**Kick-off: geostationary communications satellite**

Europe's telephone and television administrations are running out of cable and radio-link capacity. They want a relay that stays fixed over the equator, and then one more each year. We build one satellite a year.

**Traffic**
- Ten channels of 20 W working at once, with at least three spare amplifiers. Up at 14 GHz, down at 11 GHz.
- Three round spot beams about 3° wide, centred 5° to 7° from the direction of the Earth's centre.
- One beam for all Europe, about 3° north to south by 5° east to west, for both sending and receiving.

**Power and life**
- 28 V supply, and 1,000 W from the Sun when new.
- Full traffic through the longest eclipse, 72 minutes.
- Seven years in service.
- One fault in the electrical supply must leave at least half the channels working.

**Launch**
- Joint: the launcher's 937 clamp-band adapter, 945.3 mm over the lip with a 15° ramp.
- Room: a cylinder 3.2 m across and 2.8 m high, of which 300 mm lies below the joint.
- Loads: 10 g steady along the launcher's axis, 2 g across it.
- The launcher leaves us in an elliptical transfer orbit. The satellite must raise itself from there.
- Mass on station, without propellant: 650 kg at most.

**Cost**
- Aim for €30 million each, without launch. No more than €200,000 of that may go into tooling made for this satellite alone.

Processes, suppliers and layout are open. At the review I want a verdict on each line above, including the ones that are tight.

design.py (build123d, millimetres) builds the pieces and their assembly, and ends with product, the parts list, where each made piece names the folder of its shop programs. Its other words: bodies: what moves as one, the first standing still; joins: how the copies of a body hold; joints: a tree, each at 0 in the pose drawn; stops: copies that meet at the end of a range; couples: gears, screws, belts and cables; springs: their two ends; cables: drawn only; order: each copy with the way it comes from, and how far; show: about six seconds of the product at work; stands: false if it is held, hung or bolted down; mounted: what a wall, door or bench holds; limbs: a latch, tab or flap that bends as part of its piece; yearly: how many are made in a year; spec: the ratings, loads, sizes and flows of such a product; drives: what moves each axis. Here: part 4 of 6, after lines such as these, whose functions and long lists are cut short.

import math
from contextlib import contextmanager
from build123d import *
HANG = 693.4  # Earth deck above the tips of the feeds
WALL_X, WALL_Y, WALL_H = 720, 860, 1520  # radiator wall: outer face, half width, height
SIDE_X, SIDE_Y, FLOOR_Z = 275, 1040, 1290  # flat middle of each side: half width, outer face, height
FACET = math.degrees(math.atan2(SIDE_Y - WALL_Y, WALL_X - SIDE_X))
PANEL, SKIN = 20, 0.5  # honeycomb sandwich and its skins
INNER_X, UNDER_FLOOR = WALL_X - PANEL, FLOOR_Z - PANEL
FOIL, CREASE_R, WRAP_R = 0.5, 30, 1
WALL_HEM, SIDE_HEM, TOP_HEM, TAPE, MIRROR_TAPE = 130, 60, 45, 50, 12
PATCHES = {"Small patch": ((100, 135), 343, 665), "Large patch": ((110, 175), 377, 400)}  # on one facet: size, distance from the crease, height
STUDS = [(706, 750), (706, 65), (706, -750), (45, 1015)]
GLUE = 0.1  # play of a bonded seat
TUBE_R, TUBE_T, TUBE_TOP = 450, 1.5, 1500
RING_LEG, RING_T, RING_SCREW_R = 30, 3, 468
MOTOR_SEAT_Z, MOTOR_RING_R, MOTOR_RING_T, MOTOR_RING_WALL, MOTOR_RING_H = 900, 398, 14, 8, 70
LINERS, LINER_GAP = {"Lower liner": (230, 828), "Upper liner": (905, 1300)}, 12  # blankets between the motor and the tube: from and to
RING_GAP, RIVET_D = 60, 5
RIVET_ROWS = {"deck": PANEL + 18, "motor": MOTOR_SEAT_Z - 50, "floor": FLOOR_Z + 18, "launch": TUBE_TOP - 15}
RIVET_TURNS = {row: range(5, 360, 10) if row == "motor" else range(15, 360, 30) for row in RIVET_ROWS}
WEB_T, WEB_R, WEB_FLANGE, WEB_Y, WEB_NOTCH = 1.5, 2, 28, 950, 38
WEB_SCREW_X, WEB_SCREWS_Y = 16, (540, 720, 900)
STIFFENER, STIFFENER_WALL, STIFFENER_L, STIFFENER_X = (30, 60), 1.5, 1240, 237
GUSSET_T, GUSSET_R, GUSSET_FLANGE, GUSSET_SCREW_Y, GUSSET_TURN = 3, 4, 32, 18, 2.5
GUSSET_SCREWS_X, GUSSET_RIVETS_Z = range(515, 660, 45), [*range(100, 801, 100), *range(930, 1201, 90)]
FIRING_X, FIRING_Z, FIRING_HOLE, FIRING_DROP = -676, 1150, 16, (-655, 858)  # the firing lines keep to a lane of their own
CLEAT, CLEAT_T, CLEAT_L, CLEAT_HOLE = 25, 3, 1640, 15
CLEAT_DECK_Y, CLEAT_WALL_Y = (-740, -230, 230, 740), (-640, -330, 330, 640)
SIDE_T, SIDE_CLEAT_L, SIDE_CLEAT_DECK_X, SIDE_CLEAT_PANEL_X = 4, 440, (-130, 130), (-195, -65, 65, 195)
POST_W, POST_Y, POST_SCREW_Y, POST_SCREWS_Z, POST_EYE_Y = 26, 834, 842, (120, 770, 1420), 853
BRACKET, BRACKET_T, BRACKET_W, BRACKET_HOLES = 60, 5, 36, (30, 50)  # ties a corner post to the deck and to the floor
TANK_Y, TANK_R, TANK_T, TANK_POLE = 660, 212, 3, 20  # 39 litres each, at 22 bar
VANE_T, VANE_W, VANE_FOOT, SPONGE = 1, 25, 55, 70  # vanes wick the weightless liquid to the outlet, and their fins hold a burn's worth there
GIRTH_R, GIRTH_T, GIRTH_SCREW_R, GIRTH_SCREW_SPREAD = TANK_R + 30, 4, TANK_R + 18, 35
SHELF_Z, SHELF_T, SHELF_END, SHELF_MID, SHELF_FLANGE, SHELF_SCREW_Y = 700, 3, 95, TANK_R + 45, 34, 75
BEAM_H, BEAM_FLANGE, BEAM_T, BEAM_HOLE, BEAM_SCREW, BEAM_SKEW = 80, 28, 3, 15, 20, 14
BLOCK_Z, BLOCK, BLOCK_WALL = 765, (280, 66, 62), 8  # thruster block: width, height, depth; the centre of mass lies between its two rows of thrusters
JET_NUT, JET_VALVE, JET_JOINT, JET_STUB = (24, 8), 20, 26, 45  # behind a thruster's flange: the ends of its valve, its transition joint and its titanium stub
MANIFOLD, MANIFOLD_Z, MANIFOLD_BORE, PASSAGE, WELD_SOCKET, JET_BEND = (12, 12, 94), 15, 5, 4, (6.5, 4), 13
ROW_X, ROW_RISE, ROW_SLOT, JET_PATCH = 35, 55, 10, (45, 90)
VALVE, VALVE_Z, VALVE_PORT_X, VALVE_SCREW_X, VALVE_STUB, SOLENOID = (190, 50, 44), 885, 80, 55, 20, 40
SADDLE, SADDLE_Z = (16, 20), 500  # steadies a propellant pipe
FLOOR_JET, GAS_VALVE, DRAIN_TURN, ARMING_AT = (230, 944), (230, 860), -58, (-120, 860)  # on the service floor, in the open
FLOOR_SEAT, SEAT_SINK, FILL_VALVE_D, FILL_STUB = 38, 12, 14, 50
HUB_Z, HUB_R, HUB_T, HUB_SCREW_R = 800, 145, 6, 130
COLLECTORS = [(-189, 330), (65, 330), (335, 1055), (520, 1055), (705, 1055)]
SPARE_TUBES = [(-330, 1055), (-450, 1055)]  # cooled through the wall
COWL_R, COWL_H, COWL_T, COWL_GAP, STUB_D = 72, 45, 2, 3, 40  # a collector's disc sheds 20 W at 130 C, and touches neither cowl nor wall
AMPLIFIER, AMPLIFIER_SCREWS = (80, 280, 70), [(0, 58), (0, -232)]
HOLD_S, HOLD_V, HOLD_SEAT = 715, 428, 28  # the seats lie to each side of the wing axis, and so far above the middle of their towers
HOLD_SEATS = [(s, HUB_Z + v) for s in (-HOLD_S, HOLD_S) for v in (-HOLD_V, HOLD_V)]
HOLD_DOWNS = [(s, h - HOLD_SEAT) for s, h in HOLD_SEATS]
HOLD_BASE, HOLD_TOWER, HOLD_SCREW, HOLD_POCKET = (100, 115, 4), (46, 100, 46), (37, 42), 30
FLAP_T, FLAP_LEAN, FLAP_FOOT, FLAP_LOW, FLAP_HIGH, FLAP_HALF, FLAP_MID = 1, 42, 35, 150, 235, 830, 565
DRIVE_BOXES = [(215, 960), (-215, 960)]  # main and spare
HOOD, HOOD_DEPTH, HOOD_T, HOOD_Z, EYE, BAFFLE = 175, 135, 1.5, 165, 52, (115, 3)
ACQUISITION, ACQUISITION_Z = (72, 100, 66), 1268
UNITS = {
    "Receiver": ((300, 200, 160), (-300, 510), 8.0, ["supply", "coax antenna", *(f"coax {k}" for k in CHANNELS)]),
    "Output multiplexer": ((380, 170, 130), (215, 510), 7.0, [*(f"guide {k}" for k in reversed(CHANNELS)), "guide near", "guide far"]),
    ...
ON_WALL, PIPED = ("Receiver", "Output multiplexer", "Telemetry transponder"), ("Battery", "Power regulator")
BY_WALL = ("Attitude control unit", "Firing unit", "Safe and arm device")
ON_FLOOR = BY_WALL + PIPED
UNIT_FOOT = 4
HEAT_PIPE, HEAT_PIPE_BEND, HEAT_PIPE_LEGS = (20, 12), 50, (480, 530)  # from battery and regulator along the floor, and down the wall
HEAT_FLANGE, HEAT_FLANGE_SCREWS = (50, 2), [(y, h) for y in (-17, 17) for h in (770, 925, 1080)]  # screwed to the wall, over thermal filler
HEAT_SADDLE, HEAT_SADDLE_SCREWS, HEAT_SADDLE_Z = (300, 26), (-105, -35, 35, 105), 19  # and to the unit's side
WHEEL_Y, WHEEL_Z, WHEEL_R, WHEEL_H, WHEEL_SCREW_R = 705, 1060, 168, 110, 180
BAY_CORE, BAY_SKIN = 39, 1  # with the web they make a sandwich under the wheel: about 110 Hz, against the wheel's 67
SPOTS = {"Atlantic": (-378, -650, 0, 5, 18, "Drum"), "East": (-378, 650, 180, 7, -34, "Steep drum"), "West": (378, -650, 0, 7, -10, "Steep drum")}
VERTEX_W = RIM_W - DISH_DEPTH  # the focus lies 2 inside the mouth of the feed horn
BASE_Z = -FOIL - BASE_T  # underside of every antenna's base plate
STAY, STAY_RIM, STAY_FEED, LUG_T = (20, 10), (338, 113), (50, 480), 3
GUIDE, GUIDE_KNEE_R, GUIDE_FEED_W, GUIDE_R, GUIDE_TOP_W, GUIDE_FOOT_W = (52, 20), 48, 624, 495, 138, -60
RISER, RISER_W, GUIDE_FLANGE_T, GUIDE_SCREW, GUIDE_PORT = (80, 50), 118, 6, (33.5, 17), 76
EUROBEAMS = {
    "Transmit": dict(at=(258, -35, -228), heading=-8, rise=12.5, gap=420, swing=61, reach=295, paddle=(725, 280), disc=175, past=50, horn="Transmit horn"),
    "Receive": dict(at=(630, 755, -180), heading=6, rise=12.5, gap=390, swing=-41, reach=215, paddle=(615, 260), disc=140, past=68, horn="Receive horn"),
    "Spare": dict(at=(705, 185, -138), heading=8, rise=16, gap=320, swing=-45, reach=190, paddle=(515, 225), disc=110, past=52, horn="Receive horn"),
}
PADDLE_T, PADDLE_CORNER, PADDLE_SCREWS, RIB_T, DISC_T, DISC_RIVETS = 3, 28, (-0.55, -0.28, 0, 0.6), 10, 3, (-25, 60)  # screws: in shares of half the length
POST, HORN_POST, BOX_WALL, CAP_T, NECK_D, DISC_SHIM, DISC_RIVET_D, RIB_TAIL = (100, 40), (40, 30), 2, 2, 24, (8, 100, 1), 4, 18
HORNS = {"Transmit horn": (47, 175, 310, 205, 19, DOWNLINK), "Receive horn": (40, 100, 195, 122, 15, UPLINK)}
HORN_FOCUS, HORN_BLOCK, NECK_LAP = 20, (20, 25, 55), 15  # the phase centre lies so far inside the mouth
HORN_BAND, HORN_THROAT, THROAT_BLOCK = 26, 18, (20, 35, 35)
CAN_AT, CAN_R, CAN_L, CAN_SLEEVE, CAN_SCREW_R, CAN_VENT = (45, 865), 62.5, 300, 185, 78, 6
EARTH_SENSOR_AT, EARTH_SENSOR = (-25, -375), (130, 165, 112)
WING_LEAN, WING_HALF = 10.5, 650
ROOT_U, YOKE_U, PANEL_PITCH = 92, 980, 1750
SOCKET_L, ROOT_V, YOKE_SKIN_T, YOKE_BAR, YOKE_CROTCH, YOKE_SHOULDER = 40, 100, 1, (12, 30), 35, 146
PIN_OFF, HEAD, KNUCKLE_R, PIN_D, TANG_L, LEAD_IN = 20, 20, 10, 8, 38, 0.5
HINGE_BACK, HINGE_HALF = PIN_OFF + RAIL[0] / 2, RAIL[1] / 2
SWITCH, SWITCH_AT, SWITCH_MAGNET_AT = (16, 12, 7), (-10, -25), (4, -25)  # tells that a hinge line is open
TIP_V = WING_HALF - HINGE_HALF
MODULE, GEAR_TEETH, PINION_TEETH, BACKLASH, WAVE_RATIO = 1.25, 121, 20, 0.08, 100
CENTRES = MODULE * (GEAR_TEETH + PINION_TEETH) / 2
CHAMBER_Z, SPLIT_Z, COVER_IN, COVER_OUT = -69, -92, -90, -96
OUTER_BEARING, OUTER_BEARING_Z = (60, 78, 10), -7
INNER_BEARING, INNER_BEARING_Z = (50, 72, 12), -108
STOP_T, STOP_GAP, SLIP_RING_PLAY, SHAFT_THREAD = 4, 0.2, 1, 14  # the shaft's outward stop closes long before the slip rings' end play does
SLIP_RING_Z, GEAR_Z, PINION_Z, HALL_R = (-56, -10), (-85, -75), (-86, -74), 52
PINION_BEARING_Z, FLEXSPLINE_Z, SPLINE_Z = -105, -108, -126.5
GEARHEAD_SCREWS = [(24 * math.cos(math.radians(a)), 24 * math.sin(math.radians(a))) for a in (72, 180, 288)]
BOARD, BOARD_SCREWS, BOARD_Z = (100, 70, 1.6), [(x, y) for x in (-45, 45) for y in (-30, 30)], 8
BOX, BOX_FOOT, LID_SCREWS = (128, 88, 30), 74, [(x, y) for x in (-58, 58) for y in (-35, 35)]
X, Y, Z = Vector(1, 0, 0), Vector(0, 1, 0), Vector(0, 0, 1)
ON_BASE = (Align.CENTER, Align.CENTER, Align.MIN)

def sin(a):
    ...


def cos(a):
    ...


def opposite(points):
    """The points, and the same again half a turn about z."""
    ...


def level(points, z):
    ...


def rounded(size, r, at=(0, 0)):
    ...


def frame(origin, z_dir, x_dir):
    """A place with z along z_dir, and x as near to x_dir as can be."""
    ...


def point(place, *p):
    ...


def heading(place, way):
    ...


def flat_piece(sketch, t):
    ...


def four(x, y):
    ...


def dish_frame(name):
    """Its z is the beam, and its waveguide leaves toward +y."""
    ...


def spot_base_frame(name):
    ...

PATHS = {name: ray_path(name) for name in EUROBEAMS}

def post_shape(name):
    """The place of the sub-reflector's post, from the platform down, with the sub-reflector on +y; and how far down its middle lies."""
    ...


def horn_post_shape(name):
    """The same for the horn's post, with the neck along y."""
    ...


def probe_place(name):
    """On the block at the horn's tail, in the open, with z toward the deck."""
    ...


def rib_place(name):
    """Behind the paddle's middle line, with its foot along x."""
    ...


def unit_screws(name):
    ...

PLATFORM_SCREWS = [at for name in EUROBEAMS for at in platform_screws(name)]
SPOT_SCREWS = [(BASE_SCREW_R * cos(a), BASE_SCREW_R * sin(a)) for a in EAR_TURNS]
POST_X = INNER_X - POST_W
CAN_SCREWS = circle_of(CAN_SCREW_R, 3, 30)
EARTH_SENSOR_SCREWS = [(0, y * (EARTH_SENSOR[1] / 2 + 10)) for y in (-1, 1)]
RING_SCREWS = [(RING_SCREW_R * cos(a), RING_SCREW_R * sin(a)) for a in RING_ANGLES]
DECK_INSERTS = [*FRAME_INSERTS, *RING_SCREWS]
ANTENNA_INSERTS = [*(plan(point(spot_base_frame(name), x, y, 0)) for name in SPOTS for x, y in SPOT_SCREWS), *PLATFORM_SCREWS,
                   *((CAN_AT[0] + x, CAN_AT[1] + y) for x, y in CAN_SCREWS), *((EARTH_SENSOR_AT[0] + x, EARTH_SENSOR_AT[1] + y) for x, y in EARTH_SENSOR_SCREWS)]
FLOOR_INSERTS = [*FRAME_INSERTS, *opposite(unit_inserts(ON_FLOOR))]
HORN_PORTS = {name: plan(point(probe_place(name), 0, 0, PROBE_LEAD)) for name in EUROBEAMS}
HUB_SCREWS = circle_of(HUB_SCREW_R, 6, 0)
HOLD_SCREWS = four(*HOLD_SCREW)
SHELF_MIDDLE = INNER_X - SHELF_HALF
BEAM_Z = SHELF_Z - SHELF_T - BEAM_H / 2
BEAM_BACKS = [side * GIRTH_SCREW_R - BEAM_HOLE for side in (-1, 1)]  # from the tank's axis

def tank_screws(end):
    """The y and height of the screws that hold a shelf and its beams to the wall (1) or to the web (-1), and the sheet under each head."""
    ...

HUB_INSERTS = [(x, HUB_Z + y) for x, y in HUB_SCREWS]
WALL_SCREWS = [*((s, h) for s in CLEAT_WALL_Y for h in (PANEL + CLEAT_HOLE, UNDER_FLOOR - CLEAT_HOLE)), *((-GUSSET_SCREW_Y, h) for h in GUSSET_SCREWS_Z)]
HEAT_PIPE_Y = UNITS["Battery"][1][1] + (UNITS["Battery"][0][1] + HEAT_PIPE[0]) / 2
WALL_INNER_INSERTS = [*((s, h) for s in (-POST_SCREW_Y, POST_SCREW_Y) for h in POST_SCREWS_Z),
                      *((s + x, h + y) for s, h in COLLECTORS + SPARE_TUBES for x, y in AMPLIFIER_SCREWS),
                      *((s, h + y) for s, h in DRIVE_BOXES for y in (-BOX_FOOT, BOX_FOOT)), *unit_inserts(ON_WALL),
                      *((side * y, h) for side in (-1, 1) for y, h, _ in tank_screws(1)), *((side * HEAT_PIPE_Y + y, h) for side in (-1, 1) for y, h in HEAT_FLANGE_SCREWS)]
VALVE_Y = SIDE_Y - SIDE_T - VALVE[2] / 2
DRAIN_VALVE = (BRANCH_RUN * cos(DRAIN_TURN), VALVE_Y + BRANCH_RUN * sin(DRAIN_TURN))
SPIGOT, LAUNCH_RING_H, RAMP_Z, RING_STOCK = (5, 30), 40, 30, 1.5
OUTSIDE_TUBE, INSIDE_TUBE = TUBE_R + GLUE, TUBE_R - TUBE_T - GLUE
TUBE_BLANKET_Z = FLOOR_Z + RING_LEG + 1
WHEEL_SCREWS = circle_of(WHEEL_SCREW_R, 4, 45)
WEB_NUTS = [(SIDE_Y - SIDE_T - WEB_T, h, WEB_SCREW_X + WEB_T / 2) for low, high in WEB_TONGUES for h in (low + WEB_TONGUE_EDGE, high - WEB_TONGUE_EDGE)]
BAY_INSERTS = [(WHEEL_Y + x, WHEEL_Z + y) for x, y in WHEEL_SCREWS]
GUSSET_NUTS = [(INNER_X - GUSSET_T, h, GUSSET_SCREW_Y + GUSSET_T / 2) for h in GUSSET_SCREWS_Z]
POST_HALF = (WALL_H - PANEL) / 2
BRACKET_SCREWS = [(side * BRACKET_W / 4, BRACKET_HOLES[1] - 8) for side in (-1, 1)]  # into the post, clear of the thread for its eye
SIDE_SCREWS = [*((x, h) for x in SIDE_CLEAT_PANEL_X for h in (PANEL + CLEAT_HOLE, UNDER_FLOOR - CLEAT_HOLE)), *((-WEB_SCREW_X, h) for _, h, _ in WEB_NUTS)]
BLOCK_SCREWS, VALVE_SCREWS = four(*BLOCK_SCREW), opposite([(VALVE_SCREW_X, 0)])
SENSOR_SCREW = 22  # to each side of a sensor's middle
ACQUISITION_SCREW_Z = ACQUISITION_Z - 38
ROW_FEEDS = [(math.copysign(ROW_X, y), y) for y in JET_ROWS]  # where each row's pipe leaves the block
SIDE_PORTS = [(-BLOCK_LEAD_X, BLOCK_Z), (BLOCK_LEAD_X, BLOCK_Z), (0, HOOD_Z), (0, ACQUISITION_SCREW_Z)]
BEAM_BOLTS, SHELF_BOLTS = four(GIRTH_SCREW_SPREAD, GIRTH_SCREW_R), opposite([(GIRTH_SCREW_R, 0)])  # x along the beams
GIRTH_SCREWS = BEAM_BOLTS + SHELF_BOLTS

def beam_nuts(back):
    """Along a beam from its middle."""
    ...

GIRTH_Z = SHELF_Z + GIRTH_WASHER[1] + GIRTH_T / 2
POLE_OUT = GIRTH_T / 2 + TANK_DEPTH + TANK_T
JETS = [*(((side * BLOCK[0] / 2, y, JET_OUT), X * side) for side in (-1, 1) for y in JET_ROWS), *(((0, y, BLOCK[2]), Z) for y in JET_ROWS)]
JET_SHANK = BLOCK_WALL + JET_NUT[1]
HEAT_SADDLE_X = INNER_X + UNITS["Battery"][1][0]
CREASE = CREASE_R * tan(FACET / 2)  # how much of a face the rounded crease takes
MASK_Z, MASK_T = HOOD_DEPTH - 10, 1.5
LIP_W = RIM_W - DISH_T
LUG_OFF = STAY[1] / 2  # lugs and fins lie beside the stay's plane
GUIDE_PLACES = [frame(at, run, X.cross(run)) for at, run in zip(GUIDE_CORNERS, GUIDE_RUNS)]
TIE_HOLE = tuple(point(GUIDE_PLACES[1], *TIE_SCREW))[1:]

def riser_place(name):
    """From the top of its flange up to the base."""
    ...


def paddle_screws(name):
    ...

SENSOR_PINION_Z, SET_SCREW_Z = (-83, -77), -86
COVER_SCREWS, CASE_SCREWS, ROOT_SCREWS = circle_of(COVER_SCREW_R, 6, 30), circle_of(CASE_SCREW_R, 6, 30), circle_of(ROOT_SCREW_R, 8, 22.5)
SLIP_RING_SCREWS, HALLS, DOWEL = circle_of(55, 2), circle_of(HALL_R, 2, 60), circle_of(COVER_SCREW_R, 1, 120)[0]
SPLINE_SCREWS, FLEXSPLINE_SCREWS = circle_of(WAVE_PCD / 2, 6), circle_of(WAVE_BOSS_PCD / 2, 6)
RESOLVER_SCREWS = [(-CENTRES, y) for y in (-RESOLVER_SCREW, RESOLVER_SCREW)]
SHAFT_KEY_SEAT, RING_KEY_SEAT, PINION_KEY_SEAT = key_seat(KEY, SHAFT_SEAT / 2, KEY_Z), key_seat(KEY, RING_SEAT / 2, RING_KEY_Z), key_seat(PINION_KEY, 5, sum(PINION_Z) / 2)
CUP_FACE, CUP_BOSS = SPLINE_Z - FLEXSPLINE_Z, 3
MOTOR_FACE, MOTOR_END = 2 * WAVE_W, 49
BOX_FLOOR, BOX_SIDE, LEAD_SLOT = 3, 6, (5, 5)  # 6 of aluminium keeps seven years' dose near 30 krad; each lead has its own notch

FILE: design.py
def make_reed_switch():
    return flat_piece(rounded(SWITCH, 2), SWITCH[2])


def make_cylinder(d, length):
    with BuildPart() as piece:
        Cylinder(d / 2, length, align=ON_BASE)
    return piece.part


# ---------------------------------------------------------------- where each copy stands, in the order of assembly
PLACES, BODIES, JOINS, ORDER = {}, {"frame": []}, [], []
JOINTS, STOPS, COUPLES, DRIVES, SPRINGS, LIMBS, CABLES = [], [], [], [], [], [], []
BENCH, BUILT = [ORDER], {}
BODY = Pos(0, 0, HANG)
HALVES = {"south": BODY, "north": BODY * Rot(0, 0, 180)}
FLIP = Rot(180, 0, 0)


def xyz(v, digits=3):
    return [round(c, digits) + 0.0 for c in v]


def facing(place, points, way=Z):
    """Places at these points of a frame, with z along way."""
    return [place * Location(Plane(Vector(*p), z_dir=way)) for p in points]


def stand(piece, place, body="frame"):
    PLACES.setdefault(piece, []).append(place)
    name = f"{piece}-{len(PLACES[piece])}"
    BODIES.setdefault(body, []).append(name)
    return name


def step(names, way, travel, then=()):
    """then: the further moves that lead out from there."""
    way_in = {"path": [xyz(move) for move in (Vector(way) * travel, *then)]} if then else {"from": xyz(way, 6), "travel": travel}
    BENCH[-1].append({"put": names, **way_in} if BENCH[-1] else {"put": names})


def steer(piece, place, *moves, body="frame"):
    """Puts a copy in round a corner: the moves lead from its place outward."""
    name = stand(piece, place, body)
    BENCH[-1].append({"put": [name], "path": [xyz(move) for move in moves]})
    return name


def join(a, b, kind="glue"):
    JOINS.extend([p, q, kind] for p in ([a] if isinstance(a, str) else a) for q in ([b] if isinstance(b, str) else b))


def fit(piece, places, way=Z, travel=80, body="frame", on=(), by="glue", then=()):
    """Puts copies in, each from the side that way points to in its own frame, and joins them to the copies on."""
    single, steps = not isinstance(places, list), {}
    names = []
    for place in [places] if single else places:
        names.append(stand(piece, place, body))
        steps.setdefault(tuple(xyz(heading(place, way), 6)), []).append(names[-1])
    for direction, together in steps.items():
        step(together, direction, travel, then)
    join(names, on, by)
    return names[0] if single else names


def fit_unit(parts, place, way=Z, travel=80):
    """Puts the parts of one bought unit in together; parts are (piece, body) or (piece, body, turn)."""
    names = [stand(piece, place * Rot(0, 0, sum(turn)), body) for piece, body, *turn in parts]
    step(names, heading(place, way), travel)
    return names


def screw(size, place, points, way=Z, body="frame", back=6, then=()):
    """Screws whose heads bear at these points, on the side that way points to."""
    return fit(size, facing(place, points, way), travel=int(size.rpartition("x")[2]) + back, body=body, then=then)


@contextmanager
def aside(name, way, travel):
    """What is fitted within is built on the bench, and then goes in as one."""
    BENCH.append([])
    yield
    steps = BENCH.pop()
    ORDER.append({"group": name, "steps": steps})
    step(["@" + name], way, travel)


def fit_with_nuts(piece, place, way, travel, *nuts):
    """Presses self-clinching nuts into a copy on the bench, and puts it in; nuts are (points, way) in its frame."""
    with aside(f"{piece.lower()} {len(PLACES.get(piece, [])) + 1}", heading(place, way), travel):
        sheet = fit(piece, place)
        for points, side in nuts:
            fit("Clinch nut", facing(place, points, side), travel=10, on=sheet, by="press")
    return sheet


def hinge(name, on, moves, place, **more):
    JOINTS.append({"name": name, "type": "hinge", "on": on, "moves": moves, "at": xyz(place.position), "axis": xyz(heading(place, Z), 8), **more})


def lay_sandwich(place, pieces, under, over, lower_insert="Potted insert", proud=0, towers=()):
    """Bonds skin, core and skin from z = 0 up, with dense core under the towers, and pots the inserts of both faces; gives the three layers."""
    first = fit(pieces[0], place)
    core = fit(pieces[1], place * Pos(0, 0, SKIN), on=first)
    blocks = fit("Tower core", [place * Pos(*at, SKIN) for at in towers], on=[first, core])
    last = fit(pieces[2], place * Pos(0, 0, PANEL - SKIN), on=[core, *blocks])
    for at, block in zip(towers, blocks):
        fit("Potted insert", facing(place * Pos(*at), level(HOLD_SCREWS, PANEL)), travel=30, on=block)
        fit("Cable insert", facing(place * Pos(*at), [(0, HOLD_SEAT, PANEL)], -Z), travel=30, on=block)
    fit("Potted insert", facing(place, level(over, PANEL)), travel=30, on=core)
    fit(lower_insert, facing(place, level(under, -proud), -Z), travel=30, on=core)
    return first, core, last


def unit_place(half, name):
    at = UNITS[name][1]
    return (wall_frame(half) * Pos(*at, -PANEL) if name in ON_WALL else half * Pos(*at, UNDER_FLOOR)) * FLIP * Rot(0, 0, 90 * (name in BY_WALL))


def fit_equipment(half, name):
    fit(name, unit_place(half, name), travel=250)
    screw("Screw M5x12", unit_place(half, name), level(unit_screws(name), UNIT_FOOT))


def rivet_tube(turns, heights, r, wall):
    fit(f"Rivet {RIVET_D}x{wall + GLUE + TUBE_T:g}", [BODY * Rot(0, 0, a) * frame((r, 0, z), X, Y) for a in turns for z in heights], travel=15)


def rivet_ring(row, r, wall):
    rivet_tube(RIVET_TURNS[row], [RIVET_ROWS[row]], r, wall)


def pipe_place(half, start, end):
    return half * frame((*start, 0), Z, Vector(*end) - Vector(*start))


def tank_place(half, hand):
    return half * Pos(hand * SHELF_MIDDLE, TANK_Y, GIRTH_Z) * Rot(0, 0, -hand * BEAM_SKEW)


def wall_frame(half):
    return half * frame((-WALL_X, 0, 0), -X, -Y)


def side_frame(half):
    return half * frame((0, SIDE_Y, 0), Y, -X)


def drive_frame(half):
    return wall_frame(half) * Pos(0, HUB_Z, 0)


def box_frame(half, at):
    return wall_frame(half) * Pos(*at, -PANEL) * FLIP * Rot(0, 0, math.copysign(90, at[0]))


SHAFT_TURN = {"south": 180 + WING_LEAN, "north": -WING_LEAN}  # the cells of both wings face +y
SQUARE = {"south": -WING_LEAN, "north": WING_LEAN}  # the drive's turn that sets a wing square to the body, for folding


def wing_frame(side):
    return drive_frame(HALVES[side]) * Rot(0, 0, SHAFT_TURN[side]) * frame((0, 0, 0), Y, Z)


def build_tanks(side):
    """Two tanks on their beams and shelves, one to each side of a web; gives each one's outlet and gas pipe."""
    half, shelves, ends = HALVES[side], {}, {}
    for hand in (-1, 1):
        shelf = half * Pos(hand * SHELF_MIDDLE, TANK_Y, SHELF_Z - SHELF_T)
        shelves[hand] = fit_with_nuts("Tank shelf", shelf, X * hand, 750, ([point(Rot(0, 0, -hand * BEAM_SKEW), x, y, 0) for x, y in SHELF_BOLTS], -Z))
        for back in BEAM_BACKS:
            beam = half * frame((hand * SHELF_MIDDLE, TANK_Y + back / cos(BEAM_SKEW), BEAM_Z), (hand * sin(BEAM_SKEW), cos(BEAM_SKEW), 0), X * hand)
            fit_with_nuts("Tank beam", beam, Y * hand, 100, ([(x, hand * (BEAM_T - BEAM_H / 2), BEAM_HOLE) for x in beam_nuts(back)], Y * hand))
    under_beams = [heading(half, move) for move in (Y * 40, Z * -150, Y * 700)]
    screw("Screw M5x16", half, [(WEB_T / 2 + t, y, h) for y, h, t in tank_screws(-1)], X, then=under_beams)
    fit("Lock nut M5", facing(half, [(-WEB_T / 2 - t, y, h) for y, h, t in tank_screws(-1)], -X), travel=20, then=under_beams)
    for number, hand in enumerate((-1, 1), 1):
        tank = tank_place(half, hand)
        fit("Girth washer", facing(tank, level(GIRTH_SCREWS, SHELF_Z - GIRTH_Z)), on=shelves[hand])
        with aside(f"{side} tank {number}", Z, 1100):
            girth, shells, bosses = fit("Girth ring", tank * Pos(0, 0, -GIRTH_T / 2)), [], []
            for pole in (tank * FLIP, tank):
                shells.append(fit("Tank half", pole * Pos(0, 0, POLE_OUT - TANK_T) * FLIP, -Z, 250, on=girth, by="weld"))
                bosses.append(fit("Tank boss", pole * Pos(0, 0, POLE_OUT), on=shells[-1], by="weld"))
                for a in range(45, 360, 90) if pole is not tank else ():
                    fit("Tank vane", tank * Rot(0, 0, a) * frame((0, VANE_T / 2, 0), -Y, X), Y, 250, on=[girth, shells[0]], by="weld")
            fit("Tank heater", tank * FLIP * Pos(0, 0, GIRTH_T / 2), on=shells[0])
        screw("Screw M5x16", tank, level(GIRTH_SCREWS, GIRTH_T / 2))
        ends[hand] = bosses[0], fit("Gas pipe", pipe_place(half, (hand * SHELF_MIDDLE, TANK_Y), (hand * GAS_VALVE[0], GAS_VALVE[1])), on=bosses[1], by="weld")
    return ends


def build_core():
    """Earth deck, thrust tube, webs, tanks, wheels and service floor; notes in BUILT what later pieces are joined to."""
    BUILT["deck"] = lay_sandwich(BODY, ("Deck outer skin", "Deck core", "Deck inner skin"), ANTENNA_INSERTS, DECK_INSERTS, "Antenna insert", FOIL)
    fit("Cable insert", facing(BODY, [(*CAN_AT, PANEL)], -Z) + facing(BODY, [(*EARTH_SENSOR_AT, 0)]), travel=30, on=BUILT["deck"][1])
    for name, at in HORN_PORTS.items():
        fit("Guide adapter" if name == "Transmit" else "Feed-through", BODY * Pos(*at, PANEL), on=BUILT["deck"][1:])
    with aside("thrust tube", Z, 400):
        tube = BUILT["tube"] = fit("Thrust tube", BODY * Pos(0, 0, PANEL))
        fit("Tube ring", BODY * Pos(0, 0, PANEL), -Z, on=tube)
        fit("Motor ring", BODY * Pos(0, 0, MOTOR_SEAT_Z), travel=700, on=tube)
        liners = {name: fit(name, [half * Pos(0, 0, low) * Rot(0, 0, -GUSSET_TURN) for half in HALVES.values()], Z if low > MOTOR_SEAT_Z else -Z, 850, on=tube) for name, (low, _) in LINERS.items()}
        fit("Dome blanket", BODY * Pos(0, 0, LINERS["Lower liner"][0] - FOIL), -Z, 250, on=liners["Lower liner"])
        rivet_ring("deck", OUTSIDE_TUBE + RING_T, RING_T)
        rivet_ring("motor", TUBE_R, MOTOR_RING_WALL)
    screw("Screw M5x12", BODY, level(RING_SCREWS, PANEL + RING_T))
    for side, half in HALVES.items():
        web, gusset = half * frame((-WEB_T / 2, 0, 0), X, Y), half * frame((0, GUSSET_T / 2, 0), -Y, X)
        bay = web * Pos(0, 0, -BAY_CORE - BAY_SKIN)
        with aside(f"{side} web", heading(web, X), 700):
            sheet = fit("Shear web", web)
            fit("Clinch nut", facing(web, WEB_NUTS, -X), travel=10, on=sheet, by="press")
            core = fit("Wheel core", bay * Pos(0, 0, BAY_SKIN), -Z, on=sheet)
            fit("Wheel skin", bay, -Z, on=core)
            fit("Potted insert", facing(bay, level(BAY_INSERTS, 0), -Z), travel=30, on=core)
        join(sheet, tube)
        screw("Screw M5x12", half, [(WEB_SCREW_X, y, PANEL + WEB_T) for y in WEB_SCREWS_Y])
        panel = fit_with_nuts("Gusset", gusset, X, 300, (GUSSET_NUTS, -X))
        join(panel, tube)
        fit("Gusset bush", gusset * Pos(-FIRING_X, FIRING_Z, GUSSET_T), travel=12, on=panel, by="press")
        rivet_tube([half.orientation.Z - GUSSET_TURN], GUSSET_RIVETS_Z, OUTSIDE_TUBE + GUSSET_T, GUSSET_T)
        screw("Screw M5x12", half, [(x, -GUSSET_SCREW_Y, PANEL + GUSSET_T) for x in GUSSET_SCREWS_X])
        BUILT[side, "tanks"] = build_tanks(side)
        wheel = bay * Pos(WHEEL_Y, WHEEL_Z, 0) * FLIP
        parts = fit_unit([("Wheel case", "frame"), ("Wheel rotor", f"{side} wheel")], wheel, -Y, 500)
        screw("Screw M5x16", wheel, level(WHEEL_SCREWS, UNIT_FOOT))
        hinge(f"{side} momentum wheel", "frame", f"{side} wheel", wheel)
        DRIVES.append({"joint": f"{side} momentum wheel", "by": parts, "rated": 0.1, "peak": 0.1, "speed": 24000})
    with aside("service floor", Z, 800):
        _, core, _ = BUILT["floor"] = lay_sandwich(BODY * Pos(0, 0, UNDER_FLOOR), ("Floor inner skin", "Floor core", "Floor outer skin"), FLOOR_INSERTS, RING_SCREWS)
        fit("Thruster seat", facing(BODY, level(four(*FLOOR_JET), FLOOR_Z)), travel=30, on=core)
        for half in HALVES.values():
            for name in ON_FLOOR:
                fit_equipment(half, name)
            for hand in (-1, 1):
                pipe = half * Pos(-INNER_X, hand * HEAT_PIPE_Y, UNDER_FLOOR)
                fit("Heat pipe", pipe, -Z, 200)
                screw("Screw M5x30", pipe, [(HEAT_SADDLE_X + x, hand * HEAT_PIPE[0] / 2, -HEAT_SADDLE_Z) for x in HEAT_SADDLE_SCREWS], Y * hand)
            fit("Arming socket", half * Pos(*ARMING_AT, FLOOR_Z), travel=40, on=core)
    fit("Tube ring", BODY * Pos(0, 0, FLOOR_Z), travel=300, on=tube)
    rivet_ring("floor", OUTSIDE_TUBE + RING_T, RING_T)
    screw("Screw M5x12", BODY, level(RING_SCREWS, FLOOR_Z + RING_T))
    for half in HALVES.values():
        screw("Screw M5x12", half, [(WEB_SCREW_X, y, UNDER_FLOOR - WEB_T) for y in WEB_SCREWS_Y], -Z)
        screw("Screw M5x12", half, [(x, -GUSSET_SCREW_Y, UNDER_FLOOR - GUSSET_T) for x in GUSSET_SCREWS_X], -Z)
        for z, up in ((PANEL, 1), (UNDER_FLOOR, -1)):
            cleat = half * frame((0, SIDE_Y - SIDE_T, z), X * -up, -Y)
            fit_with_nuts("Side cleat", cleat, -X, 80, ([(SIDE_T, CLEAT_HOLE, s) for s in SIDE_CLEAT_PANEL_X], X))
            screw("Screw M5x12", cleat, [(CLEAT_HOLE, SIDE_T, s) for s in SIDE_CLEAT_DECK_X], Y)
            cleat = half * frame((INNER_X, 0, z), Y * up, -X)
            fit_with_nuts("Wall cleat", cleat, -X, 80, ([(CLEAT_T, CLEAT_HOLE, s) for s in CLEAT_WALL_Y], X))
            screw("Screw M5x12", cleat, [(CLEAT_HOLE, CLEAT_T, s) for s in CLEAT_DECK_Y], Y, back=30, then=[heading(half, X * 100)])


def fit_thruster(seat):
    """Gives its titanium inlet."""
    return fit_unit([("Thruster", "frame"), ("Thruster inlet", "frame")], seat)[1]


def build_row(name, block, x, y):
    """Three thrusters and their pipes, welded flat on the bench in an argon box, X-rayed and proved before they go into the block; gives the row's pipe."""
    row = block * Pos(0, y, 0) * Rot(0, 0, 180 * (y < 0))
    with aside(name, heading(row, Y), 100):
        manifold = fit("Manifold", row * frame((0, 0, MANIFOLD_Z), X, Z))
        pipe = fit("Row pipe", block * frame((x, y, 0), Z, Y), -Z, on=manifold, by="weld")
        for number, (at, way) in enumerate((jet for jet in JETS if jet[0][1] == y), 1):
            feed = fit("Jet pipe", block * frame((0, y, 0), Z, way), X, on=manifold, by="weld") if way.X else manifold
            seat = facing(block, [at], way)[0]
            with aside(f"{name} jet {number}", heading(seat, Z), 30):
                join(fit_thruster(seat), feed, "weld")
                fit("Jet nut", seat * Pos(0, 0, -JET_SHANK), -Z, JET_STUB)
        fit("Patch heater", row * frame((0, MANIFOLD[1] / 2, MANIFOLD_Z), Y, X), travel=30, on=manifold)
    return pipe


VALVE_HEATER = (ROW_X, VALVE_Z, -SIDE_T - VALVE[2])


def build_side(side):
    """A side panel with its sensors, valve and thruster block. The pipes to its tanks and to the service floor are butt welded in the open, with an orbital head."""
    half, place, tanks = HALVES[side], side_frame(HALVES[side]), BUILT[side, "tanks"]
    block, out, supplies = place * Pos(0, BLOCK_Z, 0), heading(place, Z), []
    for hand, (outlet, _) in tanks.items():
        supplies.append(steer("Propellant pipe", pipe_place(half, (hand * SHELF_MIDDLE, TANK_Y), (hand * VALVE_PORT_X, VALVE_Y)), Z * -15, out * 500))
        join(supplies[-1], outlet, "weld")
    with aside(f"{side} side panel", out, 250):
        panel = BUILT[side, "panel"] = fit("Side panel", place * Pos(0, 0, -SIDE_T))
        fit("Side stiffener", [place * frame((x, FLOOR_Z / 2, -SIDE_T - STIFFENER[1] / 2), Y, X) for x in (-STIFFENER_X, STIFFENER_X)], Y, on=panel)
        with aside(f"{side} thruster block", out, 60):
            BUILT[side, "block"] = fit("Thruster block", block)
            rows = [build_row(f"{side} row {number}", block, x, y) for number, (x, y) in enumerate(ROW_FEEDS, 1)]
        screw("Screw M5x12", block, level(BLOCK_SCREWS, -SIDE_T), -Z)
        with aside(f"{side} valve", -out, 80):
            valve = fit("Latch valve", place * Pos(0, VALVE_Z, -SIDE_T))
            drain = fit("Drain pipe", pipe_place(half, (0, VALVE_Y), DRAIN_VALVE), on=valve, by="weld")
            branches = {hand: fit("Branch pipe", pipe_place(half, (hand * VALVE_PORT_X, VALVE_Y), (hand * FLOOR_JET[0], FLOOR_JET[1])), on=valve, by="weld") for hand in tanks}
        join(rows, valve, "weld")
        screw("Countersunk screw M5x12", place * Pos(0, VALVE_Z, 0), level(VALVE_SCREWS, 0))
        fit("Pipe saddle", [place * Pos(x, SADDLE_Z, -SIDE_T) * FLIP for x in (-VALVE_PORT_X, VALVE_PORT_X)], on=panel)
        fit("Side bush", facing(place, level(SIDE_PORTS, -SIDE_T), -Z), travel=12, on=panel, by="press")
        BUILT[side, "hood"] = fit("Sensor hood", place * Pos(0, HOOD_Z, 0))
        sensor = fit("Sun sensor", place * Pos(0, HOOD_Z, HOOD_T), travel=160)
        fit("Sensor baffle", place * Pos(0, HOOD_Z, MASK_Z + MASK_T), on=fit("Sensor mask", place * Pos(0, HOOD_Z, MASK_Z), on=sensor))
        fit("Acquisition sensor", place * Pos(0, ACQUISITION_Z, 0))
        screw("Screw M4x12", place, [(x, h, -SIDE_T) for x in (-SENSOR_SCREW, SENSOR_SCREW) for h in (HOOD_Z, ACQUISITION_SCREW_Z)], -Z)
    screw("Countersunk screw M5x12", place, level(SIDE_SCREWS, 0))
    join(supplies, valve, "weld")
    filled = [(DRAIN_VALVE, drain)]
    for hand, (_, gas) in tanks.items():
        join(fit_thruster(half * Pos(hand * FLOOR_JET[0], FLOOR_JET[1], FLOOR_Z - SEAT_SINK)), branches[hand], "weld")
        filled.append(((hand * GAS_VALVE[0], GAS_VALVE[1]), gas))
    for at, pipe in filled:
        join(fit("Fill valve", half * Pos(*at, FLOOR_Z), on=pipe, by="weld"), BUILT["floor"][1])
    fit("Patch heater", place * frame(VALVE_HEATER, -Z, X), travel=20, on=valve)


def build_drive(side):
    """Stepper, strain-wave set and spur pair, 605 to 1, round a hollow shaft with slip rings."""
    place, turn, ratio = drive_frame(HALVES[side]), SHAFT_TURN[side], GEAR_TEETH / PINION_TEETH
    out = heading(place, Z)
    shaft_body, pinion_body, rotor_body, resolver_body = (f"{side} {name}" for name in ("wing shaft", "pinion", "stepper rotor", "resolver rotor"))
    shaft, gearhead, resolver = place * Rot(0, 0, turn), place * Pos(CENTRES, 0, 0), place * Pos(-CENTRES, 0, 0)
    pinion_turn = 180 + 180 / PINION_TEETH - turn * ratio
    pinion, sensor = gearhead * Rot(0, 0, pinion_turn), resolver * Rot(0, 0, 180 / PINION_TEETH - (turn - 180) * ratio)
    wave = gearhead * Pos(0, 0, SPLINE_Z) * FLIP

    def bearing(size, at, body, way, travel, housing=()):
        inner, outer = fit_unit([(f"Bearing {size} inner ring", body), (f"Bearing {size} outer ring", "frame")], at, way, travel)
        join(outer, housing, "press")
        return inner

    with aside(f"{side} drive", -out, 200):
        case = fit("Drive case", place)
        fit("Dowel", place * Pos(*DOWEL, SPLIT_Z - 4), -Z, on=case, by="press")
        bearing("6800", gearhead * Pos(0, 0, CHAMBER_Z), pinion_body, -Z, 60, case)
        bearing("61812", place * Pos(0, 0, OUTER_BEARING_Z), shaft_body, Z, 60, case)
        fit("Lip seal", place * Pos(0, 0, 3), on=case, by="press")
        with aside(f"{side} shaft", out, 160):
            hollow_shaft = fit("Drive shaft", shaft, body=shaft_body)
            fit("Shaft key", shaft * Location(SHAFT_KEY_SEAT), body=shaft_body)
        steer("Shaft key", shaft * Location(RING_KEY_SEAT), heading(shaft, X * 10), -out * 110, body=shaft_body)
        fit_unit([("Slip ring stator", "frame"), ("Slip ring rotor", shaft_body, turn)], place, -Z, 140)
        screw("Countersunk screw M3x16", place, level(SLIP_RING_SCREWS, 0))
        gear = fit("Drive gear", shaft, -Z, 100, shaft_body)
        fit("Magnet", shaft * Pos(-HALL_R, 0, GEAR_Z[0]), -Z, body=shaft_body, on=gear)
        with aside(f"{side} drive cover", -out, 70):
            cover = fit("Drive cover", place)
            with aside(f"{side} gearhead", -out, 60):
                housing = fit("Gearhead", gearhead)
                pinion_root = bearing("6805", gearhead * Pos(0, 0, PINION_BEARING_Z), pinion_body, -Z, 60, housing)
                join(fit("Pinion shaft", pinion, -Z, 90, pinion_body), pinion_root, "press")
                _, flexspline = fit_unit([("Circular spline", "frame"), ("Flexspline", pinion_body, -pinion_turn)], wave)
                screw("Screw M3x8", wave * Rot(0, 0, -pinion_turn), level(FLEXSPLINE_SCREWS, CUP_FACE + CUP_BOSS), body=pinion_body)
                fit("Motor spacer", wave)
                with aside(f"{side} stepper", -out, 50):
                    motor = fit_unit([("Stepper stator", "frame"), ("Stepper rotor", rotor_body)], wave)
                    generator = fit("Wave generator", wave, -Z, 30, rotor_body)
                    screw("Set screw M3x4", wave, [(7, 0, 8)], X, rotor_body)
                screw("Screw M3x20", wave, level(SPLINE_SCREWS, MOTOR_FACE + 3))
                fit("Pinion key", pinion * Location(PINION_KEY_SEAT), body=pinion_body)
                driver = fit("Pinion", pinion, travel=40, body=pinion_body)
                fit("Pinion spacer", pinion, travel=40, body=pinion_body)
            screw("Countersunk screw M3x12", gearhead, level(GEARHEAD_SCREWS, COVER_IN))
            fit_unit([("Resolver case", "frame"), ("Resolver rotor", resolver_body)], resolver, -Z)
            screw("Screw M3x8", place, level(RESOLVER_SCREWS, COVER_OUT - 3), -Z)
            follower = fit("Sensor pinion", sensor, body=resolver_body)
            screw("Set screw M3x4", sensor, [(6.5, 0, SET_SCREW_Z)], X, resolver_body)
            fit("Hall sensor", [place * Pos(x, y, COVER_OUT) for x, y in HALLS], -Z, 30)
        screw("Screw M4x12", place, level(COVER_SCREWS, COVER_OUT), -Z)
        fit("Wave spring", place * Pos(0, 0, COVER_OUT), -Z, 40)
        bearing("61910", place * Pos(0, 0, INNER_BEARING_Z), shaft_body, -Z, 60)
        fit("Stop ring", shaft * Pos(0, 0, INNER_BEARING_Z), -Z, 40, shaft_body)
        fit("Ring nut", shaft * Pos(0, 0, INNER_BEARING_Z - STOP_T) * FLIP, body=shaft_body)
        fit("Root connector", shaft, body=shaft_body, on=hollow_shaft)
    fit("Drive hub", place)
    screw("Screw M4x12", place, level(CASE_SCREWS, HUB_T))
    screw("Screw M5x16", place, level(HUB_SCREWS, HUB_T))
    hinge(f"{side} wing drive", "frame", shaft_body, place)
    hinge(f"{side} pinion", "frame", pinion_body, gearhead * Pos(0, 0, PINION_Z[0]))
    hinge(f"{side} stepper", "frame", rotor_body, gearhead * Pos(0, 0, SPLINE_Z))
    hinge(f"{side} resolver", "frame", resolver_body, resolver * Pos(0, 0, COVER_OUT))
    COUPLES.extend([{"follows": f"{side} pinion", "drive": f"{side} wing drive", "ratio": -ratio, "between": [driver, gear]},
                    {"follows": f"{side} resolver", "drive": f"{side} wing drive", "ratio": -ratio, "between": [follower, gear]},
                    {"follows": f"{side} stepper", "drive": f"{side} pinion", "ratio": -WAVE_RATIO, "between": [generator, flexspline], "unit": True}])
    # 0.13 N m through 605 to 1 at 57% gives 45 N m; the reducer's 7.8 N m would bear 46
    DRIVES.append({"joint": f"{side} wing drive", "by": motor, "rated": 45, "peak": 45, "speed": 0.27})


def build_wall(side):
    """A radiator wall with its wing drive, drive boards and repeater."""
    half, place = HALVES[side], wall_frame(HALVES[side])
    with aside(f"{side} wall", heading(place, Z), 300):
        inner_skin, core, skin = lay_sandwich(place * Pos(0, 0, -PANEL), ("Wall inner skin", "Wall core", "Wall outer skin"), WALL_INNER_INSERTS, HUB_INSERTS, towers=HOLD_DOWNS)
        fit("Through insert", facing(place, level(WALL_SCREWS, 0)), travel=30, on=core)
        build_drive(side)
        for box in (box_frame(half, at) for at in DRIVE_BOXES):
            fit("Drive box", box)
            screw("Screw M5x12", box, [(x, 0, UNIT_FOOT) for x in (-BOX_FOOT, BOX_FOOT)])
            fit("Drive board", box * Pos(0, 0, BOARD_Z))
            screw("Screw M3x8", box, level(BOARD_SCREWS, BOARD_Z + BOARD[2]))
            fit("Box lid", box * Pos(0, 0, BOX[2]))
            screw("Screw M3x12", box, level(LID_SCREWS, BOX[2] + BOX_SIDE))
        for name in ON_WALL:
            fit_equipment(half, name)
        fit("Tube amplifier", [place * Pos(s, h, -PANEL) for s, h in COLLECTORS], -Z)
        fit("Spare tube amplifier", [place * Pos(s, h, -PANEL) for s, h in SPARE_TUBES], -Z)
        screw("Screw M5x12", place, [(s + x, h + y, -PANEL - UNIT_FOOT) for s, h in COLLECTORS + SPARE_TUBES for x, y in AMPLIFIER_SCREWS], -Z)
        BUILT[side, "posts"] = fit("Corner post", [half * Pos(0, 0, PANEL + POST_HALF) * turn for turn in (Rot(0, 0, 180), Rot(0, 180, 0))], -X, on=inner_skin)
        screw("Screw M5x35", place, [(s, h, -PANEL - POST_W) for s in (-POST_SCREW_Y, POST_SCREW_Y) for h in POST_SCREWS_Z], -Z)
    screw("Countersunk screw M5x30", place, level(WALL_SCREWS, 0))
    for hand in (-1, 1):
        for inboard, rise in ((True, 110), (False, -120)):  # over or under the beams, from the open corner
            heads = [(t - INNER_X, hand * y, h) for y, h, t in tank_screws(1) if (y < TANK_Y - TANK_R) == inboard]
            screw("Screw M5x12", half, heads, X, back=38, then=[Z * rise, heading(half, Y * hand * 900)])
        screw("Screw M5x12", half, [(HEAT_FLANGE[1] - INNER_X, hand * HEAT_PIPE_Y + y, h) for y, h in HEAT_FLANGE_SCREWS], X, back=38, then=[heading(half, Y * hand * 300)])
        for z, up in ((PANEL, 1), (UNDER_FLOOR, -1)):
            bracket = half * frame((-POST_X, hand * POST_EYE_Y, z), Y * -up, X)
            fit("Post bracket", bracket, Z * (-up * hand))
            screw("Screw M5x16", bracket, [(x, BRACKET_T, 0) for x in BRACKET_HOLES], Y)
            screw("Screw M5x16", bracket, [(BRACKET_T, y, z) for z, y in BRACKET_SCREWS], X)
    fit("Mirror field", place, on=skin)
    fit("Collector cowl", [place * Pos(s, h, 0) for s, h in COLLECTORS], on=skin)
    fit("Collector radiator", [place * Pos(s, h, 0) for s, h in COLLECTORS])
    screw("Screw M6x50", place, level(COLLECTORS, COWL_H - 7))
    fit("Hold-down", [place * Pos(s, h, 0) for s, h in HOLD_DOWNS])
    screw("Screw M5x12", place, [(s + x, h + y, HOLD_BASE[2]) for s, h in HOLD_DOWNS for x, y in HOLD_SCREWS])
    fit("Separation nut", facing(place, level(HOLD_SEATS, HOLD_TOWER[2])), travel=40)
    blanket = fit("Wall blanket", place, on=skin)
    for piece in ("Wall hem", "Mirror tape"):
        fit(piece, place * Pos(0, 0, FOIL), on=blanket)
    fit("Flap", place * Pos(0, WALL_H + 1, 2 * FLAP_T - PANEL) * Rot(FLAP_LEAN, 0, 0) * Pos(0, 0, -3 * FLAP_T), Vector(0, cos(FLAP_LEAN), -sin(FLAP_LEAN)), on=inner_skin)

def close_body():
    """Blankets, launch ring and hanging eyes; gives the eyes."""
    for (side, half), other in zip(HALVES.items(), reversed(HALVES)):
        place = side_frame(half)
        blanket = fit("Side blanket", place, travel=400, on=[BUILT[side, "panel"], BUILT[side, "posts"][1], BUILT[other, "posts"][0]])
        fit("Side hem", place * Pos(0, 0, FOIL), travel=250, on=blanket)
        for hand in (-1, 1):
            fit("Seam tape", place * Pos(0, (FLOOR_Z + SIDE_HEM) / 2, FOIL) * Rot(0, 0, 90 - 90 * hand) * Pos(SIDE_X - CREASE, 0, 0), on=blanket)
            facet = place * Pos(hand * SIDE_X, FLOOR_Z, 0) * Rot(0, hand * FACET, 0)
            fit("Facet hem", facet * (Pos(0, 0, FOIL) if hand > 0 else Pos(0, 0, 2 * FOIL) * Rot(0, 180, 0)), Z * hand, on=blanket)
        for name, (_, off, h) in PATCHES.items() if side == "north" else ():
            fit(name, place * Pos(-SIDE_X, 0, 0) * Rot(0, -FACET, 0) * Pos(-off, h, FOIL), on=blanket)
        for hand in (-1, 1):
            fit("Jet patch", place * Pos(hand * (BLOCK[0] + JET_PATCH[0] + 1) / 2, BLOCK_Z, FOIL), X * hand, 40, on=blanket, then=[heading(place, Z * 80)])
        fit("Block wrap", place * Pos(0, BLOCK_Z, BLOCK[2]), travel=120, on=BUILT[side, "block"])
        fit("Hood wrap", [place * frame((0, HOOD_Z + up * HOOD / 2, HOOD_DEPTH / 2 + 2), Y * up, Z) for up in (-1, 1)], travel=100, on=BUILT[side, "hood"])
        fit("Top blanket", half * Pos(0, 0, FLOOR_Z), travel=500, on=BUILT["floor"][2])
    fit("Tube blanket", BODY * Pos(0, 0, TUBE_BLANKET_Z), travel=200, on=BUILT["tube"])
    fit("Launch ring", BODY * Pos(0, 0, TUBE_TOP), on=BUILT["tube"])
    rivet_ring("launch", TUBE_R, SPIGOT[0])
    blanket = fit("Deck blanket", BODY * Pos(0, 0, -FOIL), -Z, on=BUILT["deck"][0])
    fit("Blanket stud", facing(BODY, level(opposite(STUDS), -FOIL), -Z), on=blanket)
    return fit("Eye bolt", [BODY * Pos(x * (INNER_X - POST_W / 2), y * POST_EYE_Y, WALL_H) * Rot(0, 0, 90) for x in (-1, 1) for y in (-1, 1)], travel=40)


def build_spot(name):
    """A dish on its drum; the feed hangs on four stays and its waveguide. It is built and measured on the bench, and screwed on whole."""
    *_, toward, drum_piece = SPOTS[name]
    dish, base = BODY * dish_frame(name), BODY * spot_base_frame(name)
    spokes = [dish * Rot(0, 0, a) * frame((0, 0, 0), -Y, X) for a in (90, 180, 270, 0)]
    flanges, run = dish * frame((0, GUIDE_R, RISER_W), Z, Y), Vector(*STAY_FEED) - Vector(*STAY_RIM)
    with aside(f"{name} antenna", heading(dish, Z), 150):
        plate = fit("Spot base", base)
        drum = fit(drum_piece, frame(point(dish, 0, 0, LIP_W), heading(dish, -Z), (-cos(toward), -sin(toward), 0)), -Z, on=plate, by="weld")
        fit("Rim lug", [spoke * Pos(0, 0, LUG_OFF) for spoke in spokes], Y, on=drum, by="weld")
        fit("Guide tie", spokes[0] * Pos(0, 0, -GUIDE[1] / 2 - LUG_T), Y, on=drum, by="weld")
        riser = fit(f"{name} riser", BODY * riser_place(name), -Z, on=plate, by="weld")
        fit("Riser flange", flanges * Pos(0, 0, -GUIDE_FLANGE_T), on=riser, by="weld")
        reflector = fit("Dish", dish * Pos(0, 0, VERTEX_W), travel=200, on=drum)
        for piece in ("Dish ring", "Dish cap"):
            fit(piece, dish * Pos(0, 0, VERTEX_W), on=reflector)
        with aside(f"{name} feed", heading(dish, Z), 280):
            guides = [fit("Feed tube", dish)]
            for piece, place in zip(("Guide stub", "Waveguide", "Guide leg"), GUIDE_PLACES):
                guides.append(fit(piece, dish * place, on=guides[-1], by="weld"))
            tube, _, guide, leg = guides
            fit("Feed fin", [spoke * Pos(0, 0, LUG_OFF) for spoke in spokes], -Y, 150, on=tube, by="weld")
            fit("Guide flange", flanges, -Z, 200, on=leg, by="weld")
            fit("Guide foot", flanges * Pos(0, 0, GUIDE_FOOT_W - RISER_W - GUIDE_FLANGE_T), -Z, on=leg, by="weld")
            for z, way in ((GUIDE[1] / 2, Z), (-GUIDE[1] / 2 - 2, -Z)):
                fit("Guide cheek", spokes[0] * Pos(0, 0, z), way, on=guide)
            fit("Feed plug", dish, on=tube)
            fit("Feed horn", dish, -Z, on=fit("Feed collar", dish, -Z, on=tube))
        screw("Screw M4x12", flanges, level(four(*GUIDE_SCREW), GUIDE_FLANGE_T))
        screw("Button screw M4x8", spokes[0], [(*TIE_HOLE, -GUIDE[1] / 2 - LUG_T)], -Z)
        for spoke in spokes:
            fit("Stay", spoke * frame(STAY_RIM, run, Z.cross(run)), -Y, 40)
            screw("Screw M4x12", spoke, level([STAY_RIM, STAY_FEED], LUG_OFF + LUG_T))
    screw("Screw M5x12", base, level(SPOT_SCREWS, 0), -Z)


def build_deck_antennas():
    """The three Eurobeam antennas on their platform, the telemetry horn and the Earth sensor."""
    posts, horn_posts = {}, {}
    with aside("platform", -Z, 100):
        platform = fit("Platform", BODY * Pos(0, 0, BASE_Z))
        for name in EUROBEAMS:
            posts[name] = fit(f"{name} post", BODY * post_shape(name)[0], on=platform, by="weld")
            place, drop = horn_post_shape(name)
            horn_posts[name] = fit(f"{name} horn post", BODY * place, on=platform, by="weld")
            fit("Horn post cap", BODY * place * Pos(0, 0, drop + HORN_POST[0] / 2), on=horn_posts[name], by="weld")
            fit(f"{name} rib", BODY * rib_place(name), -Y, on=platform, by="weld")
    screw("Screw M5x12", BODY, level(PLATFORM_SCREWS, BASE_Z), -Z)
    for name, path in reversed(PATHS.items()):
        disc, paddle, horn, kind = BODY * path["disc"], BODY * path["paddle"], BODY * path["horn"], EUROBEAMS[name]["horn"]
        mouth, flare, length, post, _, _ = HORNS[kind]
        fit(f"{name} paddle", paddle, -Z, 40)
        fit("Button screw M4x12", [paddle * seat for seat in paddle_screws(name)], travel=18)
        spread = math.sqrt(2 * (path["disc radius"] + DISC_T) * DISC_SHIM[2]) + DISC_SHIM[0] / 2
        up_the_post = [heading(disc, Y * -450)]
        fit("Disc shim", [disc * Pos(side * spread, sum(DISC_RIVETS) / 2, -DISC_T) for side in (-1, 1)], travel=20, on=posts[name], then=up_the_post)
        fit(f"{name} sub-reflector", disc, travel=40, then=up_the_post)
        fit("Rivet 4x5", facing(disc, [(0, up, 0) for up in DISC_RIVETS]), travel=20, then=up_the_post)  # held up through the post's open end
        place, drop = post_shape(name)
        fit("Post cap", BODY * place * Pos(0, 0, drop + EUROBEAMS[name]["past"]), on=posts[name])
        with aside(f"{name} neck", heading(horn, Z), post - flare + 45):
            neck = fit(f"{kind} neck", horn)
            fit("Horn block", horn * Pos(0, (NECK_D + HORN_BLOCK[1]) / 2, length - HORN_BLOCK[2]), Y, on=neck, by="weld")
            fit(f"{kind} plug", horn, on=neck)
            fit("Probe socket", BODY * probe_place(name))
        join(neck, horn_posts[name])
        with aside(f"{name} flare", heading(horn, -Z), 20):
            cone = fit(kind, horn, on=neck)
            if name == "Transmit":
                slant = Vector(0, mouth - 2 - HORN_THROAT, HORN_BAND - flare)
                fit("Throat block", horn * frame((0, HORN_THROAT, flare), slant, -X) * Pos(0, THROAT_BLOCK[1] / 2, 5), Y, on=cone, by="weld")
                fit("Horn band", horn, -Z, on=cone)
            fit(f"{kind} window", horn * Pos(0, 0, -FOIL), -Z, on=cone)
    place = BODY * Pos(*CAN_AT, BASE_Z)
    with aside("telemetry horn", -Z, 100):
        base = fit("Can base", place)
        can = fit("Can", place * FLIP, on=base, by="weld")
        fit("Helix", place * FLIP, travel=320, on=base)
        fit("Can lid", place * FLIP * Pos(0, 0, CAN_L - 5), on=can)
        fit("Can sleeve", place * FLIP, travel=320, on=can)
    screw("Screw M5x12", place, level(CAN_SCREWS, 0), -Z)
    place = BODY * Pos(*EARTH_SENSOR_AT, -FOIL) * FLIP
    fit("Sensor window", place * Pos(0, 0, EARTH_SENSOR[2]), on=fit("Earth sensor", place))
    screw("Screw M5x12", place, level(EARTH_SENSOR_SCREWS, UNIT_FOOT))


# Each hinge line: its name, its place along the wing, the side of its pins, where its two hinges lie, and its fold
LINES = [("root hinge", ROOT_U, 1, ROOT_V, 90), ("yoke hinge", YOKE_U, -1, TIP_V, 180),
         ("middle hinge", YOKE_U + PANEL_PITCH, 1, TIP_V, 180), ("outer hinge", YOKE_U + 2 * PANEL_PITCH, -1, TIP_V, 180)]
LINKS = ["wing shaft", "yoke", "inner panel", "middle panel", "outer panel"]
LOWER = {"south": 1, "north": -1}  # the sign of v along a wing's lower edge


def switch_place(side, line, at):
    """On the inner face of that line's lower hinge."""
    _, u, pins, v, _ = LINES[line]
    return wing_frame(side) * frame((u + at[0], pins * (PIN_OFF + at[1]), LOWER[side] * (v - HINGE_HALF)), Z * -LOWER[side], X)
